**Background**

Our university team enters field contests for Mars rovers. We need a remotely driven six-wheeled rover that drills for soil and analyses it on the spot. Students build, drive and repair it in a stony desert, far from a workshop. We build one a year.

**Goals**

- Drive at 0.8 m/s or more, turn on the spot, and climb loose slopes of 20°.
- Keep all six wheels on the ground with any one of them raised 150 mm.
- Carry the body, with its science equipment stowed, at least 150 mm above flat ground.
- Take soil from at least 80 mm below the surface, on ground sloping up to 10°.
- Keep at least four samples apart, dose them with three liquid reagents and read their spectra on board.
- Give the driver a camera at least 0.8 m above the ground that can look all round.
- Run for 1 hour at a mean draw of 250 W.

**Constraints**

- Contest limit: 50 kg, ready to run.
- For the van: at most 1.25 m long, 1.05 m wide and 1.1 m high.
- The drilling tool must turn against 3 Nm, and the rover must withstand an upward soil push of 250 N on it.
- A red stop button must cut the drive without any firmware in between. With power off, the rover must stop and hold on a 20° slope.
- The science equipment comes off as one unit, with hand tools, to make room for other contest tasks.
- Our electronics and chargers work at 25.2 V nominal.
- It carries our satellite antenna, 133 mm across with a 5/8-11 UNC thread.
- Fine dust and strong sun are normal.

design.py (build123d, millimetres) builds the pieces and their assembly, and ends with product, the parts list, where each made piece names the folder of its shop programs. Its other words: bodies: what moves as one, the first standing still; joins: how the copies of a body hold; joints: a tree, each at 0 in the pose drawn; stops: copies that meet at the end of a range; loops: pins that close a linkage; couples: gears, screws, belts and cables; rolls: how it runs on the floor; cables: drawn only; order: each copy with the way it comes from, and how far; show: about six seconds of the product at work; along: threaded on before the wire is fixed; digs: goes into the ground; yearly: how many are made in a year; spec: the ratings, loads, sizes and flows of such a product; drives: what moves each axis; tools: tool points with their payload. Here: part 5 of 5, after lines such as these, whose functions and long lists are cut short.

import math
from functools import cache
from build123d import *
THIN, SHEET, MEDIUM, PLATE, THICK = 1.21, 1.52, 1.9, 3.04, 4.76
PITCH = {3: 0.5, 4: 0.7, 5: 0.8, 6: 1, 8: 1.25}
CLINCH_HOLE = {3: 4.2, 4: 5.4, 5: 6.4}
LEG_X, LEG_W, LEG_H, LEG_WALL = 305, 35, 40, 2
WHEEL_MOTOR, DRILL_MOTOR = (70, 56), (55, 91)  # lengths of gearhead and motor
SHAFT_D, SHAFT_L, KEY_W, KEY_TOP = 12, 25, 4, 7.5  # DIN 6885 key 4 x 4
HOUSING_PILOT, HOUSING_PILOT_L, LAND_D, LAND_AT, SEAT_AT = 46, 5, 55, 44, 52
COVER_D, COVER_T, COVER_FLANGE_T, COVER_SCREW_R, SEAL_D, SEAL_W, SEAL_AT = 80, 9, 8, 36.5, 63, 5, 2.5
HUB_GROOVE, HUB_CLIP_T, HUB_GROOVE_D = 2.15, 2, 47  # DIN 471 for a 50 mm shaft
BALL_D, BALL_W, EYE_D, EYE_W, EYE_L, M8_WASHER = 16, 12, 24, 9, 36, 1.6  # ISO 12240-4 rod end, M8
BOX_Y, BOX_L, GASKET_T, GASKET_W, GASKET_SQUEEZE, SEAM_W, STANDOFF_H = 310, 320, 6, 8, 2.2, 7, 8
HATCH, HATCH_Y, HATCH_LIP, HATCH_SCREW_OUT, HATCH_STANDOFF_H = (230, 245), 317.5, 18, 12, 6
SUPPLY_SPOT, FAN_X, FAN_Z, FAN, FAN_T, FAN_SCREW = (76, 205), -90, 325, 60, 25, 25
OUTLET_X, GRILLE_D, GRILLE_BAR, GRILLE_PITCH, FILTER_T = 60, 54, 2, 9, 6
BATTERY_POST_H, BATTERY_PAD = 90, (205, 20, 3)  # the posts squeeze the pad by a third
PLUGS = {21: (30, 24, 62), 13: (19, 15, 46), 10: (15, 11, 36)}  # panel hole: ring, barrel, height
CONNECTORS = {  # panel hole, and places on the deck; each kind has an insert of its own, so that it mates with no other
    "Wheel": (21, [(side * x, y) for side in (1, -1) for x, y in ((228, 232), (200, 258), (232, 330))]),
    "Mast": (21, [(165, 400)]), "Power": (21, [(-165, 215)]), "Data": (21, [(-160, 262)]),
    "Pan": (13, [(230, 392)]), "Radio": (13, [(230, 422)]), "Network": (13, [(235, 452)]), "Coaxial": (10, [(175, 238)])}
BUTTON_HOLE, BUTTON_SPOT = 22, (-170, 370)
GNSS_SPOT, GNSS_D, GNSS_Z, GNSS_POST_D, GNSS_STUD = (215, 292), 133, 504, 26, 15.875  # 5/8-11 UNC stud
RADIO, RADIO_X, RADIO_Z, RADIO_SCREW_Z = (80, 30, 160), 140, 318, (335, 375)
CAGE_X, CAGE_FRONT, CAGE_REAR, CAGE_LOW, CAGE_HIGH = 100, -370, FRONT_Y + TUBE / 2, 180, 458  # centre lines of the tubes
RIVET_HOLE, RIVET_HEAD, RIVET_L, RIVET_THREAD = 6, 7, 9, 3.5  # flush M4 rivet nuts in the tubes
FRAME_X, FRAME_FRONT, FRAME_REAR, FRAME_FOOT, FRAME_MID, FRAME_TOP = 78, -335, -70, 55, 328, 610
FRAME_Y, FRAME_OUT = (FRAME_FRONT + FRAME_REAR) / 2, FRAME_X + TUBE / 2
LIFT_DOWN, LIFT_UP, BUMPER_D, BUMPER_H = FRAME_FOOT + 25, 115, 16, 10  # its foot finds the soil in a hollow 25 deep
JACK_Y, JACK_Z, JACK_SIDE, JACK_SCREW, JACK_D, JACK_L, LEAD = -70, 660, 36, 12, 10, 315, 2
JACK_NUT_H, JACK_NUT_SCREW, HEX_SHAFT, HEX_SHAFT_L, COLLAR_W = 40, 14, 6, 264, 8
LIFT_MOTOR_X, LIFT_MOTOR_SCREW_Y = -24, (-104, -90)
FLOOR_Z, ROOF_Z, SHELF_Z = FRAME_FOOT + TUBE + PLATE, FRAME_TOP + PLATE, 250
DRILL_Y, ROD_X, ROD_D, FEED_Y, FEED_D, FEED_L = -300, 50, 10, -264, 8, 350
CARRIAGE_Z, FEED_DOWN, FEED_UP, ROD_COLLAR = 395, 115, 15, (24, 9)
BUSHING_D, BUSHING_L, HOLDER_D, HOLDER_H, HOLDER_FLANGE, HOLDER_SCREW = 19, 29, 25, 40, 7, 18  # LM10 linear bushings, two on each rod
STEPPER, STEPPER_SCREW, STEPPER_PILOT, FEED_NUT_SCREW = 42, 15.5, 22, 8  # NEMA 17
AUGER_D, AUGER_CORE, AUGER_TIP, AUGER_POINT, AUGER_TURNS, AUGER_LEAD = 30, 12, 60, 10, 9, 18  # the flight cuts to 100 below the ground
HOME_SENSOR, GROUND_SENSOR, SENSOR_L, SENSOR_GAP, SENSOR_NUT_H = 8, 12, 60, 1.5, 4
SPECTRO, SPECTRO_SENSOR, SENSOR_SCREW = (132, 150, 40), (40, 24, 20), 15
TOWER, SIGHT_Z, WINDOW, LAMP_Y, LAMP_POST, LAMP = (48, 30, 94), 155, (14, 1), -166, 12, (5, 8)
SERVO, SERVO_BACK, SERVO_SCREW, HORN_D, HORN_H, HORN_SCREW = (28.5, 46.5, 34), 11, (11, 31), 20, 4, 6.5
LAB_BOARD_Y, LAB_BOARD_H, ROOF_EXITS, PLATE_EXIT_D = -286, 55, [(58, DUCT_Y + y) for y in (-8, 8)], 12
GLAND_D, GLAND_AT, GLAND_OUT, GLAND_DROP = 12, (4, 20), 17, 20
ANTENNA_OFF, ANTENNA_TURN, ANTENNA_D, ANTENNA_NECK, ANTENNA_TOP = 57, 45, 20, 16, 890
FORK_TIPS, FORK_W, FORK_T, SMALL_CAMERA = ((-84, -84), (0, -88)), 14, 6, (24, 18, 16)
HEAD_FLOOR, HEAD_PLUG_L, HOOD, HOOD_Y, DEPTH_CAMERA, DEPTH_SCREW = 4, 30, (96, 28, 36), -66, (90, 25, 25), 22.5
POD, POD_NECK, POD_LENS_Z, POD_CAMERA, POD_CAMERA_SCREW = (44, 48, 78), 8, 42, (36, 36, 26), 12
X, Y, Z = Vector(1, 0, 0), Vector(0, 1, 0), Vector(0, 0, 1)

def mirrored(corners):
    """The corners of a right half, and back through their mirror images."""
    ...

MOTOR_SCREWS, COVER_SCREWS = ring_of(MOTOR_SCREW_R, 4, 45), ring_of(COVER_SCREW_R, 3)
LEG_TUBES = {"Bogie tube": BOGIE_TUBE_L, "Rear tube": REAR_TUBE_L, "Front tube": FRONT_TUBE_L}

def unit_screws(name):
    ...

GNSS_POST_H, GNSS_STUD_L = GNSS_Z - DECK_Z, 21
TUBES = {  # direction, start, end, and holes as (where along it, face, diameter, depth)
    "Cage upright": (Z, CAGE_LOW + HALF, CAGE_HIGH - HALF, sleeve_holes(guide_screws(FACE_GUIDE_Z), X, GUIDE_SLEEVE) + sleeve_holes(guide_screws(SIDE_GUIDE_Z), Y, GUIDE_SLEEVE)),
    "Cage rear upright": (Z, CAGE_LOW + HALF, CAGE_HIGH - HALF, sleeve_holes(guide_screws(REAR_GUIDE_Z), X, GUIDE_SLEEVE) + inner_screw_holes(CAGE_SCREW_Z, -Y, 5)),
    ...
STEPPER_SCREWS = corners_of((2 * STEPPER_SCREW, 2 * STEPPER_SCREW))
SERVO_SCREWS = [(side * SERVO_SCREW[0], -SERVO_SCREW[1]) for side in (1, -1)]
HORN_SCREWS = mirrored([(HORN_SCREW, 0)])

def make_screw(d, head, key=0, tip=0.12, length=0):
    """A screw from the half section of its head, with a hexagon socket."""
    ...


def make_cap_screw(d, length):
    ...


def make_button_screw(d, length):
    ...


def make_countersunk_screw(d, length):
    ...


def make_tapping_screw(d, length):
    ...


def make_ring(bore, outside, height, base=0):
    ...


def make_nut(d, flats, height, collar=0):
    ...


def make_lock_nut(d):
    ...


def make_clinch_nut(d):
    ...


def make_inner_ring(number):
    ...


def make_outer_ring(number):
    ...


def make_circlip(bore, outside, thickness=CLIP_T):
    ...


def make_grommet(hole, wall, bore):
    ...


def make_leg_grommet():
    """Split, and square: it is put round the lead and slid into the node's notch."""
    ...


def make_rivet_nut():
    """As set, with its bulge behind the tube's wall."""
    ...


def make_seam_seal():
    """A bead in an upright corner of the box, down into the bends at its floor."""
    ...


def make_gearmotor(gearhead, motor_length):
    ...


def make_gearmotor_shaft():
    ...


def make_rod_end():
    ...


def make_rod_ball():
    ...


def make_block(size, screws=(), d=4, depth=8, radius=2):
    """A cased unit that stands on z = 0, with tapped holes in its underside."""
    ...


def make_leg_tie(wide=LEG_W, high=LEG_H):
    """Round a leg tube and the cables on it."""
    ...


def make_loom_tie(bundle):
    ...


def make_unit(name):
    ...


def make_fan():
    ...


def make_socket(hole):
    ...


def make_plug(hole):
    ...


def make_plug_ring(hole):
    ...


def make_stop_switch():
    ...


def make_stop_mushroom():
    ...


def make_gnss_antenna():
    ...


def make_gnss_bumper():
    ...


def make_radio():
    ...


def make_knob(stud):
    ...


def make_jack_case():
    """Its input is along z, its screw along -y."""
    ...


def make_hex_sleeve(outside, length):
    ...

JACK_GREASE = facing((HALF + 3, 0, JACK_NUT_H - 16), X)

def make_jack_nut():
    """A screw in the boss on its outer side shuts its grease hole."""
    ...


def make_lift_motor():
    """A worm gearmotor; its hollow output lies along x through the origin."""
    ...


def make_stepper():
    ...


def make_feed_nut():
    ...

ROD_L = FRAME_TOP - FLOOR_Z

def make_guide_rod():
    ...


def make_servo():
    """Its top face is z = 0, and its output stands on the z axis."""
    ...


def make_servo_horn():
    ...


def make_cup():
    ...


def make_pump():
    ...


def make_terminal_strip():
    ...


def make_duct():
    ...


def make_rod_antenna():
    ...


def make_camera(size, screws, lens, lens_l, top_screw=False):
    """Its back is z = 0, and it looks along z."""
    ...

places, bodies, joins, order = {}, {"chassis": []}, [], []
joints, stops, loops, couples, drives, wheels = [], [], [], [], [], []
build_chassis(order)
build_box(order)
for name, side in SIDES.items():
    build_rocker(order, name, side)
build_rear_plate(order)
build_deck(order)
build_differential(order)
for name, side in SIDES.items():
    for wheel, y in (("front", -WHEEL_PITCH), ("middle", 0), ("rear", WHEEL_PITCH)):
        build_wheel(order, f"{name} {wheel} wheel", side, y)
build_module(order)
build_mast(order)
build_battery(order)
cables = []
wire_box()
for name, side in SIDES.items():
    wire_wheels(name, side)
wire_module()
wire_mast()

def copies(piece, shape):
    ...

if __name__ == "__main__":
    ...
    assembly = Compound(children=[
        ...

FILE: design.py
        *copies("Fan", make_fan()),  # Fan
        *copies("Feed motor", make_stepper()),  # Feed motor
        *copies("Feed nut", make_feed_nut()),  # Feed nut
        *copies("Feed screw", make_ring(0, FEED_D, FEED_L + 29.9, -FEED_L)),  # Feed screw
        *copies("Filter mat", make_ring(0, FAN, FILTER_T)),  # Filter mat
        *copies("Fuse block", make_unit("Fuse block")),  # Fuse block
        *copies("Gland nut", make_nut(GLAND_D, 17, 5)),  # Gland nut
        *copies("Ground sensor", make_ring(0, GROUND_SENSOR, SENSOR_L)),  # Ground sensor
        *copies("Guide rod", make_guide_rod()),  # Guide rod
        *copies("Hatch standoff", make_ring(3, CLINCH_HOLE[3], HATCH_STANDOFF_H)),  # Hatch standoff
        *copies("Home sensor", make_ring(0, HOME_SENSOR, SENSOR_L)),  # Home sensor
        *copies("Hub circlip", make_circlip(HUB_GROOVE_D, 56.5, HUB_CLIP_T)),  # Hub circlip
        *copies("Inertial sensor", make_unit("Inertial sensor")),  # Inertial sensor
        *copies("Inner ring 6002", make_inner_ring(6002)),  # Inner ring 6002
        *copies("Inner ring 6004", make_inner_ring(6004)),  # Inner ring 6004
        *copies("Inner ring 61810", make_inner_ring(61810)),  # Inner ring 61810
        *copies("Jack case", make_jack_case()),  # Jack case
        *copies("Jack input", make_hex_sleeve(12, 2 * (CAGE_X - FRAME_OUT))),  # Jack input
        *copies("Jack nut", make_jack_nut()),  # Jack nut
        *copies("Jack screw", make_ring(0, JACK_D, JACK_L - 6.5, -JACK_L)),  # Jack screw
        *copies("Jam nut", make_nut(8, 13, 4)),  # Jam nut
        *copies("Lamp", make_ring(0, *LAMP)),  # Lamp
        *copies("Large washer M4", make_ring(4.3, 12, 1)),  # Large washer M4
        *copies("Leg grommet", make_leg_grommet()),  # Leg grommet
        *copies("Leg tie", make_leg_tie()),  # Leg tie
        *copies("Lift motor", make_lift_motor()),  # Lift motor
        *copies("Lift motor output", make_hex_sleeve(14, 36)),  # Lift motor output
        *copies("Linear bushing", make_ring(ROD_D + 0.04, BUSHING_D, BUSHING_L)),  # Linear bushing
        *copies("Long knob", make_knob(35)),  # Long knob
        *copies("Loom tie", make_loom_tie(21)),  # Loom tie
        *copies("Main fuse", make_unit("Main fuse")),  # Main fuse
        *copies("Outer ring 6002", make_outer_ring(6002)),  # Outer ring 6002
        *copies("Outer ring 6004", make_outer_ring(6004)),  # Outer ring 6004
        *copies("Outer ring 61810", make_outer_ring(61810)),  # Outer ring 61810
        *copies("Pan camera", make_camera(POD_CAMERA, mirrored([(POD_CAMERA_SCREW, 0)]), 24, 10)),  # Pan camera
        *copies("Plate grommet", make_grommet(PLATE_EXIT_D, PLATE, 9)),  # Plate grommet
        *copies("Pump", make_pump()),  # Pump
        *copies("Radio", make_radio()),  # Radio
        *copies("Rivet nut M4", make_rivet_nut()),  # Rivet nut M4
        *copies("Rod antenna", make_rod_antenna()),  # Rod antenna
        *copies("Rod collar", make_ring(ROD_D, *ROD_COLLAR)),  # Rod collar
        *copies("Rod end", make_rod_end()),  # Rod end
        *copies("Rod end ball", make_rod_ball()),  # Rod end ball
        *copies("Sample cup", make_cup()),  # Sample cup
        *copies("Satellite antenna", make_gnss_antenna()),  # Satellite antenna
        *copies("Satellite antenna bumper", make_gnss_bumper()),  # Satellite antenna bumper
        *copies("Sensor nut 8", make_nut(HOME_SENSOR, 13, SENSOR_NUT_H)),  # Sensor nut 8
        *copies("Sensor nut 12", make_nut(GROUND_SENSOR, 17, SENSOR_NUT_H)),  # Sensor nut 12
        *copies("Seam seal", make_seam_seal()),  # Seam seal
        *copies("Servo", make_servo()),  # Servo
        *copies("Servo horn", make_servo_horn()),  # Servo horn
        *copies("Shaft collar", make_hex_sleeve(16, COLLAR_W)),  # Shaft collar
        *copies("Shaft seal", make_ring(LAND_D, SEAL_D, SEAL_W)),  # Shaft seal
        *copies("Short knob", make_knob(16)),  # Short knob
        *copies("Side tie", make_leg_tie(LEG_H, LEG_W)),  # Side tie
        *copies("Small camera", make_camera(SMALL_CAMERA, [], 14, 9, top_screw=True)),  # Small camera
        *copies("Socket nut 10", make_nut(10, 14, 4)),  # Socket nut 10
        *copies("Socket nut 13", make_nut(13, 17, 4)),  # Socket nut 13
        *copies("Socket nut 21", make_nut(21, 25, 4)),  # Socket nut 21
        *copies("Spectrometer", make_block(SPECTRO_SENSOR, mirrored([(SENSOR_SCREW, 0)]), 3, 7)),  # Spectrometer
        *copies("Spring pin", make_ring(2.4, 4, 20)),  # Spring pin
        *copies("Standoff", make_ring(3, CLINCH_HOLE[3], STANDOFF_H)),  # Standoff
        *copies("Stop mushroom", make_stop_mushroom()),  # Stop mushroom
        *copies("Stop switch", make_stop_switch()),  # Stop switch
        *copies("Stop switch nut", make_nut(BUTTON_HOLE, 27, 4)),  # Stop switch nut
        *copies("Terminal strip", make_terminal_strip()),  # Terminal strip
        *copies("Tie rod", make_ring(0, 8, 60, -60)),  # Tie rod
        *copies("Wheel gearmotor", make_gearmotor(*WHEEL_MOTOR)),  # Wheel gearmotor
        *copies("Wheel gearmotor shaft", make_gearmotor_shaft()),  # Wheel gearmotor shaft
        *copies("Window", make_ring(0, *WINDOW)),  # Window
        *copies("Wire tie", make_loom_tie(7.5)),  # Wire tie
        *copies("Wiring duct", make_duct()),  # Wiring duct
        *copies("Wheel socket", make_socket(21)),  # Wheel socket
        *copies("Wheel plug", make_plug(21)),  # Wheel plug
        *copies("Wheel plug ring", make_plug_ring(21)),  # Wheel plug ring
        *copies("Mast socket", make_socket(21)),  # Mast socket
        *copies("Mast plug", make_plug(21)),  # Mast plug
        *copies("Mast plug ring", make_plug_ring(21)),  # Mast plug ring
        *copies("Power socket", make_socket(21)),  # Power socket
        *copies("Power plug", make_plug(21)),  # Power plug
        *copies("Power plug ring", make_plug_ring(21)),  # Power plug ring
        *copies("Data socket", make_socket(21)),  # Data socket
        *copies("Data plug", make_plug(21)),  # Data plug
        *copies("Data plug ring", make_plug_ring(21)),  # Data plug ring
        *copies("Pan socket", make_socket(13)),  # Pan socket
        *copies("Pan plug", make_plug(13)),  # Pan plug
        *copies("Pan plug ring", make_plug_ring(13)),  # Pan plug ring
        *copies("Radio socket", make_socket(13)),  # Radio socket
        *copies("Radio plug", make_plug(13)),  # Radio plug
        *copies("Radio plug ring", make_plug_ring(13)),  # Radio plug ring
        *copies("Network socket", make_socket(13)),  # Network socket
        *copies("Network plug", make_plug(13)),  # Network plug
        *copies("Network plug ring", make_plug_ring(13)),  # Network plug ring
        *copies("Coaxial socket", make_socket(10)),  # Coaxial socket
        *copies("Coaxial plug", make_plug(10)),  # Coaxial plug
        *copies("Coaxial plug ring", make_plug_ring(10)),  # Coaxial plug ring
        *copies("Button screw M3x10", make_button_screw(3, 10)),  # Button screw M3x10
        *copies("Button screw M3x16", make_button_screw(3, 16)),  # Button screw M3x16
        *copies("Button screw M3x30", make_button_screw(3, 30)),  # Button screw M3x30
        *copies("Button screw M3x6", make_button_screw(3, 6)),  # Button screw M3x6
        *copies("Button screw M3x8", make_button_screw(3, 8)),  # Button screw M3x8
        *copies("Button screw M4x10", make_button_screw(4, 10)),  # Button screw M4x10
        *copies("Button screw M4x12", make_button_screw(4, 12)),  # Button screw M4x12
        *copies("Button screw M4x16", make_button_screw(4, 16)),  # Button screw M4x16
        *copies("Button screw M4x25", make_button_screw(4, 25)),  # Button screw M4x25
        *copies("Button screw M4x30", make_button_screw(4, 30)),  # Button screw M4x30
        *copies("Button screw M4x35", make_button_screw(4, 35)),  # Button screw M4x35
        *copies("Button screw M4x45", make_button_screw(4, 45)),  # Button screw M4x45
        *copies("Button screw M4x6", make_button_screw(4, 6)),  # Button screw M4x6
        *copies("Button screw M4x8", make_button_screw(4, 8)),  # Button screw M4x8
        *copies("Button screw M5x10", make_button_screw(5, 10)),  # Button screw M5x10
        *copies("Button screw M5x12", make_button_screw(5, 12)),  # Button screw M5x12
        *copies("Button screw M5x16", make_button_screw(5, 16)),  # Button screw M5x16
        *copies("Button screw M5x50", make_button_screw(5, 50)),  # Button screw M5x50
        *copies("Button screw M6x16", make_button_screw(6, 16)),  # Button screw M6x16
        *copies("Button screw M6x35", make_button_screw(6, 35)),  # Button screw M6x35
        *copies("Button screw M6x55", make_button_screw(6, 55)),  # Button screw M6x55
        *copies("Button screw M8x16", make_button_screw(8, 16)),  # Button screw M8x16
        *copies("Button screw M8x50", make_button_screw(8, 50)),  # Button screw M8x50
        *copies("Cap screw M4x16", make_cap_screw(4, 16)),  # Cap screw M4x16
        *copies("Cap screw M6x12", make_cap_screw(6, 12)),  # Cap screw M6x12
        *copies("Cap screw M8x30", make_cap_screw(8, 30)),  # Cap screw M8x30
        *copies("Cap screw M8x70", make_cap_screw(8, 70)),  # Cap screw M8x70
        *copies("Clinch nut M4", make_clinch_nut(4)),  # Clinch nut M4
        *copies("Clinch nut M5", make_clinch_nut(5)),  # Clinch nut M5
        *copies("Countersunk screw M8x20", make_countersunk_screw(8, 20)),  # Countersunk screw M8x20
        *copies("Lock nut M4", make_lock_nut(4)),  # Lock nut M4
        *copies("Lock nut M5", make_lock_nut(5)),  # Lock nut M5
        *copies("Lock nut M6", make_lock_nut(6)),  # Lock nut M6
        *copies("Lock nut M8", make_lock_nut(8)),  # Lock nut M8
        *copies("Set screw M5x5", make_screw(5, [(2.5, 0)], 2.5, length=5)),  # Set screw M5x5
        *copies("Tapping screw 2.9x13", make_tapping_screw(2.9, 13)),  # Tapping screw 2.9x13
        *copies("Tapping screw 2.9x16", make_tapping_screw(2.9, 16)),  # Tapping screw 2.9x16
        *copies("Tapping screw 2.9x6.5", make_tapping_screw(2.9, 6.5)),  # Tapping screw 2.9x6.5
        *copies("Tapping screw 2.9x9.5", make_tapping_screw(2.9, 9.5)),  # Tapping screw 2.9x9.5
        *copies("Tapping screw 4.2x32", make_tapping_screw(4.2, 32)),  # Tapping screw 4.2x32
        *copies("Washer M8", make_ring(8.4, 16, M8_WASHER)),  # Washer M8
    ])


MADE = {  # material and finish: pieces
    ("rubber NR", "#3a3634 rubber"): ["Tread"],
    ("PA12", "#262424 plastic"): ["Tyre"],
    ("rubber EPDM", "black rubber"): ["Bogie stop sleeve", "Rocker stop sleeve"],
    ("foam", "black foam"): ["Gasket", "Hatch gasket"],
    ("stainless steel 304", "stainless steel"): ["Tube liner"],
    ("stainless steel 303", "stainless steel"): ["Bogie pin", "Coupling", "Bogie stop core", "Rocker stop core"],
    ("aluminium 7075-T6", "aluminium"): ["Bar post"],
    ("aluminium 7075-T6", "#27359c anodised aluminium"): ["Hub"],
    ("aluminium 7075-T6", "#17171a anodised aluminium"): ["Rocker axle"],
    ("aluminium 6061-T6", "#27359c anodised aluminium"): ["Rim", "Seal cover"],
    ("aluminium 6061-T6", "#17171a anodised aluminium"): ["Differential bar", "End washer", "Antenna post", "Stiffener"],
    ("aluminium 6061-T6", "aluminium"): [
        "Spider", "Motor housing", "End plate", "Wheel node", "Bogie node", "Rocker node", "Rocker plate", "Crank plate", *LEG_TUBES,
        "Cheek plug", "Cheek", "Bogie inner spacer", "Bogie outer spacer", "Bogie shim", "Rocker inner spacer", "Rocker outer spacer", "Bar washer",
        "Axle mount", "Bridge", "Tall post", "Rear post", "Side plate", "Front plate", "Rear plate", "Deck", "Hold-down", "Floor", "Carriage", *TUBES,
        "Guide sleeve", "Wide sleeve", "Float sleeve", "Cleat", "Mirrored wheel node", "Hub spacer", "Hub inner spacer",
        "Bar inner spacer", "Bar outer spacer", "Hatch", "Corner plate", "Middle wheel node"],
    ("aluminium 5052-H32", "aluminium"): ["Roof", "Shelf"],
    ("aluminium 5052-H32", "#17171a anodised aluminium"): ["Box", "Battery tray"],
    ("aluminium 5052-H32", "white paint"): ["Side panel"],
    ("FR4", "green"): ["Driver board", "Spindle board", "Supply board", "Lab board"],
    ("PA12", "white plastic"): ["Face guide", "Corner guide", "Side guide", "Tube collar"],
    ("PA12", "light grey plastic"): ["Upper bushing holder"],
    ("PA12", "#2b45a8 plastic"): ["Guide tube", "Hopper"],
    ("PA12", "#2f9e62 plastic"): ["Bushing holder"],
    ("PA12", "#d9d2a8 plastic"): ["Carousel"],
    ("PA12", "black plastic"): [
        "Hub cap", "Motor shroud", "Spectrometer case", "Reagent rack", "Driver case", "Case lid", "Lower antenna bar", "Upper antenna bar", "Cable clip",
        "Cable saddle", "Camera fork", "Mast head", "Camera pod", "Pod lid"]}
STANDARDS = {"Button screw": "ISO7380", "Cap screw": "ISO4762", "Countersunk screw": "ISO10642", "Tapping screw": "TAPPING", "Set screw": "ISO4026",
             "Lock nut": "ISO10511", "Clinch nut": "CLINCH", "Washer": "ISO7089", "Inner ring": "BEARING", "Outer ring": "BEARING"}


def thread(d, start, end, male=False, pitch=None):
    return {"male": male, "d": d, "pitch": pitch or PITCH[d], "from": list(start), "to": list(end)}


def tapped(d, points, start, end):
    return [thread(d, (x, y, start), (x, y, end)) for x, y in points]


def bought(name, material, finish, grams, threads=(), **words):
    return {"bought": name, "material": material, "finish": finish, "grams": grams, **({"threads": list(threads)} if threads else {}), **words}


def gearmotor(piece, name, grams):
    return {piece: bought(name, "steel", "dark grey paint", grams, tapped(4, MOTOR_SCREWS, 0, -9)),
            f"{piece} shaft": bought(name, "steel", "steel", 40, tapped(4, [(0, 0)], SHAFT_L, SHAFT_L - 10))}


def connector(kind, name, grams, material="PA6", body="black plastic", ring="#3553b8 plastic"):
    hole = CONNECTORS[kind][0]
    barrel = PLUGS[hole][1]
    return {f"{kind} socket": bought(f"{name}, panel socket", material, body, grams, [thread(hole, (0, 0, 0), (0, 0, -10), True, 1), thread(barrel, (0, 0, 3), (0, 0, 12), True, 1)]),
            f"Socket nut {hole}": bought(f"panel nut M{hole}x1", material, body, 2, [thread(hole, (0, 0, 0), (0, 0, 4), pitch=1)]),
            f"{kind} plug": bought(f"{name}, keyed cable plug", material, body, grams),
            f"{kind} plug ring": bought(f"{name}, keyed cable plug", material, ring, grams / 4, [thread(barrel, (0, 0, 0), (0, 0, min(12, 0.28 * PLUGS[hole][2])), pitch=1)])}


def sensor(piece, name, d, reach, grams):
    return {piece: bought(f"{name} proximity sensor M{d}x1 x {SENSOR_L}, range {reach} mm, 10 to 30 V, NPN", "brass", "nickel", grams, [thread(d, (0, 0, 0), (0, 0, SENSOR_L), True, 1)]),
            f"Sensor nut {d}": bought(f"thin nut M{d}x1", "brass", "nickel", d / 4, [thread(d, (0, 0, 0), (0, 0, SENSOR_NUT_H), pitch=1)])}


UNIT_NAMES = {"Main fuse": ("MIDI fuse 80 A 32 V in its holder, with a 2 A tap", 60), "Contactor": ("DC contactor 100 A, coil 12 to 36 V 2 W, with timed precharge", 260),
              "Fuse block": ("blade fuse block 100 A 32 V with return bus, 12 ways", 210), "Computer": ("fanless computer 12 V 20 W with CAN, Ethernet, USB, serial ports and video inputs", 520),
              "Inertial sensor": ("inertial sensor and satellite receiver, USB 5 V 1 W", 50), "Braking resistor": ("wirewound braking resistor 6.8 ohm 150 W in an aluminium case", 175)}
JACK = "bevel screw jack, 1:1 gearbox with lead screw Tr10x2 and nut"
FEED = "stepper motor NEMA 17, 34 long, 0.22 Nm 1 A, with 3.3 V encoder and thrust bearing, lead screw Tr8x2 and nut"
LIFT = "DC motor 24 V 20 W with 3.3 V encoder and worm gearbox, 150 rpm at its hollow hexagon output"
SERVO_NAME, ROD_END, STOP_BUTTON = "serial bus servo 12 V 4 Nm with magnetic encoder", "rod end M8 female, ISO 12240-4", "emergency stop button 22 mm, latching, normally closed, 48 V 3 A"
GNSS, WHEEL_BEARING = "satellite survey antenna 5 V, 5/8-11 mount", "sealed ball bearing 61810-2RS 50x65x7"
BOUGHT = {
    **gearmotor("Wheel gearmotor", "brushless motor 40 mm 24 V 120 W with 91:1 three-stage planetary gearhead, 3.3 V Hall encoder, thermistor and flying lead", 810),
    **gearmotor("Drill gearmotor", "brushless motor 40 mm 24 V 190 W with 12:1 two-stage planetary gearhead for 400 N of thrust, 3.3 V Hall encoder and thermistor", 920),
    **connector("Wheel", "round 21 mm IP68, 12 x 5 A", 24), **connector("Power", "round 21 mm IP68, 2 x 30 A", 24),
    **connector("Mast", "round 21 mm IP68, 15 x 5 A, with a potted shell for four leads", 24), **connector("Data", "round 21 mm IP68, 9 x 5 A, with a potted shell for three leads", 24),
    **connector("Pan", "round 13 mm IP68, 3 x 13 A", 8), **connector("Radio", "round 13 mm IP68, 2 x 13 A", 8), **connector("Network", "round 13 mm IP68, 9 x 3 A", 8),
    **connector("Coaxial", "TNC 50 ohm IP67", 10, "brass", "nickel", "nickel"),
    **sensor("Home sensor", "all-metal (factor 1) inductive", HOME_SENSOR, 3, 18), **sensor("Ground sensor", "non-flush adjustable capacitive", GROUND_SENSOR, 8, 28),
    "Inner ring 61810": bought(WHEEL_BEARING, "bearing steel 100Cr6", "steel", 23), "Outer ring 61810": bought(WHEEL_BEARING, "bearing steel 100Cr6", "steel", 29),
    **{piece: bought(name, "PA6", "black plastic", grams, tapped(4, unit_screws(piece), 0, 8)) for piece, (name, grams) in UNIT_NAMES.items()},
    "Standoff": {"bought": f"STANDOFF M3x{STANDOFF_H}"}, "Hatch standoff": {"bought": f"STANDOFF M3x{HATCH_STANDOFF_H}"},
    "Jam nut": {"bought": "ISO4035 M8"}, "Tie rod": {"bought": "ROD M8x60"},
    "Spring pin": bought("spring pin ISO 8752 4x20", "spring steel", "blackened steel", 1),
    "Rivet nut M4": bought("blind rivet nut M4 with flush head", "steel", "zinc steel", 1, [thread(4, (0, 0, -RIVET_THREAD), (0, 0, -RIVET_L))], set=True),
    "Large washer M4": bought("large washer ISO 7093 M4", "steel", "zinc steel", 1),
    "Corner washer": bought("anodised spacer washer 4.3x14x8", "aluminium", "#2b6fb8 anodised aluminium", 3),
    "Lamp": bought("white LED 5 mm 5 V 0.1 W with resistor and leads", "PC", "clear", 1), "Window": bought("glass window 14 x 1", "glass", "clear", 0.4),
    "Seam seal": bought("neutral silicone sealant, one bead", "silicone", "black rubber", 4),
    "Battery post": bought(f"hexagon spacer M5x{BATTERY_POST_H}, female at both ends", "steel", "zinc steel", 35, tapped(5, [(0, 0)], 0, 12) + tapped(5, [(0, 0)], BATTERY_POST_H, BATTERY_POST_H - 12)),
    "Battery pad": bought("self-adhesive foam tape 20 x 3", "foam", "black foam", 3),
    "Cable gland": bought("elbow cable gland M12x1.5", "PA6", "#2b45a8 plastic", 9, [thread(GLAND_D, (0, 0, 0), (0, 0, -8), True, 1.5)]),
    "Gland nut": bought("lock nut M12x1.5 for a cable gland", "PA6", "black plastic", 1, [thread(GLAND_D, (0, 0, 0), (0, 0, 5), pitch=1.5)]),
    "Filter mat": bought("self-adhesive open-cell dust filter mat 60 x 6", "foam", "black foam", 1),
    "Plate grommet": bought("rubber grommet for a 12 mm hole in 3 mm plate", "rubber EPDM", "black rubber", 1),
    "Shaft seal": bought("oiled felt sealing ring 55x63x5", "felt", "grey felt", 2),
    "Hub circlip": bought("circlip DIN 471 50x2", "spring steel", "blackened steel", 10, flexible=True),
    "Bogie circlip": bought("circlip DIN 472 32x1.2", "spring steel", "blackened steel", 2, flexible=True),
    "Leg grommet": bought("split square rubber grommet 12 x 12 for a 6 mm lead", "rubber EPDM", "black rubber", 1),
    "Box grommet": bought("rubber sealing grommet for two 6 mm leads in an 18 mm hole", "rubber EPDM", "black rubber", 2),
    "Bumper": bought("screw-on rubber bumper 16x10 with steel washer moulded in", "rubber NR", "#b9bab6 rubber", 3),
    "Rod end": bought(ROD_END, "steel", "zinc steel", 34, [thread(8, (EYE_L, 0, 0), (EYE_L - 18, 0, 0))]), "Rod end ball": bought(ROD_END, "steel", "chrome", 10),
    "Battery": bought("lithium-ion battery pack 25.2 V 15 Ah 378 Wh with protection board and thermistor", "ABS", "black plastic", 1950),
    "Battery plug": bought("keyed battery plug XT90, 90 A", "PA6", "#e0b020 plastic", 8),
    **{piece: bought(f"cable tie {size}", "PA6", "black plastic", grams, flexible=True)
       for piece, size, grams in (("Leg tie", "4.8 x 200", 1), ("Side tie", "4.8 x 200", 1), ("Loom tie", "2.5 x 100", 0.3), ("Wire tie", "2.5 x 100", 0.3))},
    "Fan": bought("fan 60 x 25 mm 12 V 2 W", "PBT-GF30", "black plastic", 60),
    "Stop switch": bought(STOP_BUTTON, "PA6", "#e0b020 plastic", 45, [thread(BUTTON_HOLE, (0, 0, 0), (0, 0, -14), True, 1)]),
    "Stop mushroom": bought(STOP_BUTTON, "PA6", "#c0281e plastic", 15),
    "Stop switch nut": bought("panel nut M22x1", "PA6", "black plastic", 3, [thread(BUTTON_HOLE, (0, 0, 0), (0, 0, 4), pitch=1)]),
    "Satellite antenna": bought(GNSS, "ASA", "white plastic", 300, [thread(GNSS_STUD, (0, 0, 0), (0, 0, GNSS_STUD_L + 3), pitch=25.4 / 11)]),
    "Satellite antenna bumper": bought(GNSS, "TPE", "#d8505a plastic", 20),
    "Radio": bought("outdoor radio 2.4 GHz 12 to 36 V 7 W, two antenna ports", "ASA", "white plastic", 420, [thread(4, (0, 0, z - RADIO_Z), (0, 10, z - RADIO_Z)) for z in RADIO_SCREW_Z]),
    "Short knob": bought("cylindrical knob with stud M6x16", "PA6", "black plastic", 16, [thread(6, (0, 0, 0), (0, 0, -16), True)]),
    "Long knob": bought("cylindrical knob with stud M6x35", "PA6", "black plastic", 20, [thread(6, (0, 0, 0), (0, 0, -35), True)]),
    "Rod antenna": bought("omnidirectional antenna 2.4 GHz 8 dBi, N bulkhead", "PVC", "white plastic", 110, [thread(ANTENNA_NECK, (0, 0, 0), (0, 0, -18), True, 1)]),
    "Antenna nut": bought("panel nut M16x1", "brass", "nickel", 4, [thread(ANTENNA_NECK, (0, 0, 0), (0, 0, 4), pitch=1)]),
    "Depth camera": bought("depth camera 90 x 25 x 25, USB 5 V 3 W", "aluminium", "black plastic", 75, tapped(3, mirrored([(DEPTH_SCREW, 0)]), 0, 7)),
    "Pan camera": bought("analogue box camera 12 V 1 W with lens", "aluminium", "black plastic", 70, tapped(3, mirrored([(POD_CAMERA_SCREW, 0)]), 0, 7)),
    "Small camera": bought("analogue miniature camera 12 V 1 W", "ABS", "black plastic", 12,
                           [thread(3, (0, SMALL_CAMERA[1] / 2, SMALL_CAMERA[2] / 2), (0, SMALL_CAMERA[1] / 2 - 7, SMALL_CAMERA[2] / 2))]),
    "Servo": bought(SERVO_NAME, "aluminium", "black plastic", 76, tapped(3, SERVO_SCREWS, 0, -7) + tapped(3, SERVO_SCREWS, -SERVO[2], 7 - SERVO[2])),
    "Servo horn": bought(SERVO_NAME, "aluminium", "#17171a anodised aluminium", 6, tapped(3, HORN_SCREWS, HORN_H, HORN_H - 7)),
    "Jack case": bought(JACK, "aluminium", "white paint", 75), "Jack input": bought(JACK, "steel", "steel", 20), "Jack screw": bought(JACK, "stainless steel 304", "stainless steel", 160),
    "Jack nut": bought(JACK, "acetal (POM)", "white plastic", 38, tapped(4, [(0, JACK_NUT_SCREW), (0, -JACK_NUT_SCREW)], 0, 13)
                       + [thread(4, JACK_GREASE.position, JACK_GREASE.position - X * 7)]),
    "Cross shaft": bought(f"hexagon shaft 6 mm x {HEX_SHAFT_L}", "stainless steel 304", "stainless steel", 65),
    "Shaft collar": bought("clamp collar for 6 mm hexagon shaft", "aluminium", "aluminium", 4), "Rod collar": bought("clamp collar 10x24x9", "aluminium", "aluminium", 9),
    "Lift motor": bought(LIFT, "steel", "light grey paint", 380, tapped(4, [(0, y - JACK_Y) for y in LIFT_MOTOR_SCREW_Y], ROOF_Z - JACK_Z, ROOF_Z - JACK_Z + 9)),
    "Lift motor output": bought(LIFT, "steel", "steel", 30),
    "Feed motor": bought(FEED, "steel", "black paint", 250, tapped(3, STEPPER_SCREWS, 0, 4.5)), "Feed screw": bought(FEED, "stainless steel 304", "stainless steel", 120),
    "Feed nut": bought(FEED, "brass", "brass", 14, tapped(3, mirrored([(FEED_NUT_SCREW, 0)]), 0, -3.5)),
    "Guide rod": bought(f"hardened and ground shaft {ROD_D} h6 x {ROD_L:.0f}, ends tapped M5", "hardened shaft steel", "chrome", 325,
                        tapped(5, [(0, 0)], 0, 12) + tapped(5, [(0, 0)], ROD_L, ROD_L - 12)),
    "Linear bushing": bought("linear ball bushing LM10UU 10x19x29, sealed", "steel", "steel", 30),
    "Auger": bought("soil auger 30 mm, hardened, 12 mm cross-drilled shank", "steel C45", "steel", 360),
    "Sample cup": bought("glass sample cup 25 ml, 32 x 40", "glass", "clear", 13), "Bottle": bought("reagent bottle 60 ml with vented cap and dip tube", "HDPE", "#2a2624 plastic", 70),
    "Pump": bought("peristaltic dosing pump 12 V 3 W", "PP", "black plastic", 100),
    "Spectrometer": bought("micro-spectrometer head with a lamp output, 5 V 1 W", "aluminium", "black plastic", 30, tapped(3, mirrored([(SENSOR_SCREW, 0)]), 0, 7)),
    "Terminal strip": bought("barrier terminal strip, 8 ways", "PA6", "black plastic", 40),
    "Wiring duct": bought("self-adhesive wiring duct 20x40", "PVC", "black plastic", 85),
    "Board spacer": bought(f"hexagon spacer M3x{LAB_BOARD_H}, male and female", "brass", "nickel", 8,
                           [thread(3, (0, 0, 0), (0, 0, -5), True), thread(3, (0, 0, LAB_BOARD_H), (0, 0, LAB_BOARD_H - 8))])}

pieces = {piece: {"folder": piece.lower().replace(" ", "_").replace("-", "_"), "material": material, "finish": finish} for (material, finish), names in MADE.items() for piece in names}
pieces |= {piece: {"bought": f"{STANDARDS[kind]} {size}"} for piece in places for kind, _, size in [piece.rpartition(" ")] if kind in STANDARDS}
pieces |= BOUGHT
pieces["Upper bushing holder"]["folder"] = pieces["Bushing holder"]["folder"]
pieces["Antenna post"]["threads"] = [thread(GNSS_STUD, (0, 0, GNSS_POST_H + 4), (0, 0, GNSS_POST_H + GNSS_STUD_L), True, 25.4 / 11)]

product = {
    "name": "062 six-wheeled Mars rover with drilling and laboratory module",
    "yearly": 1,
    "pieces": pieces,
    "bodies": bodies,
    "joins": joins,
    "joints": joints,
    "stops": stops,
    "loops": loops,
    "couples": couples,
    "drives": drives,
    "rolls": {"along": [0, -1, 0], "wheels": wheels},
    "tools": [{"on": "Auger-1", "at": [0, DRILL_Y, AUGER_TIP], "payload_kg": 0.2}],
    "digs": ["Auger-1"],
    "cables": cables,
    "order": order,
    "show": [
        {"move": {"roll": 400, "pan": 70}, "seconds": 1.5},
        {"move": {"lift": -FRAME_FOOT, "pan": -40}, "seconds": 1},
        {"move": {"feed": -FEED_DOWN, "spindle": -1080}, "seconds": 1.5, "steady": True},
        {"move": {"feed": 0, "spindle": -1800, "carousel": 60}, "seconds": 1, "steady": True},
        {"move": {"lift": LIFT_UP, "carousel": -120, "pan": 0}, "seconds": 1.5}],
    "spec": {
        "grams": 50000,
        "volts": 25.2, "watts": 250, "run_hours": 1,
        # The auger's load is what lifts the bogies: the most that the soil can push
        "loads": [{"on": "Auger-1", "newtons": 250, "way": [0, 0, 1], "at": [0, DRILL_Y, AUGER_TIP]}, {"joint": "spindle", "newton_metres": 3}]}}
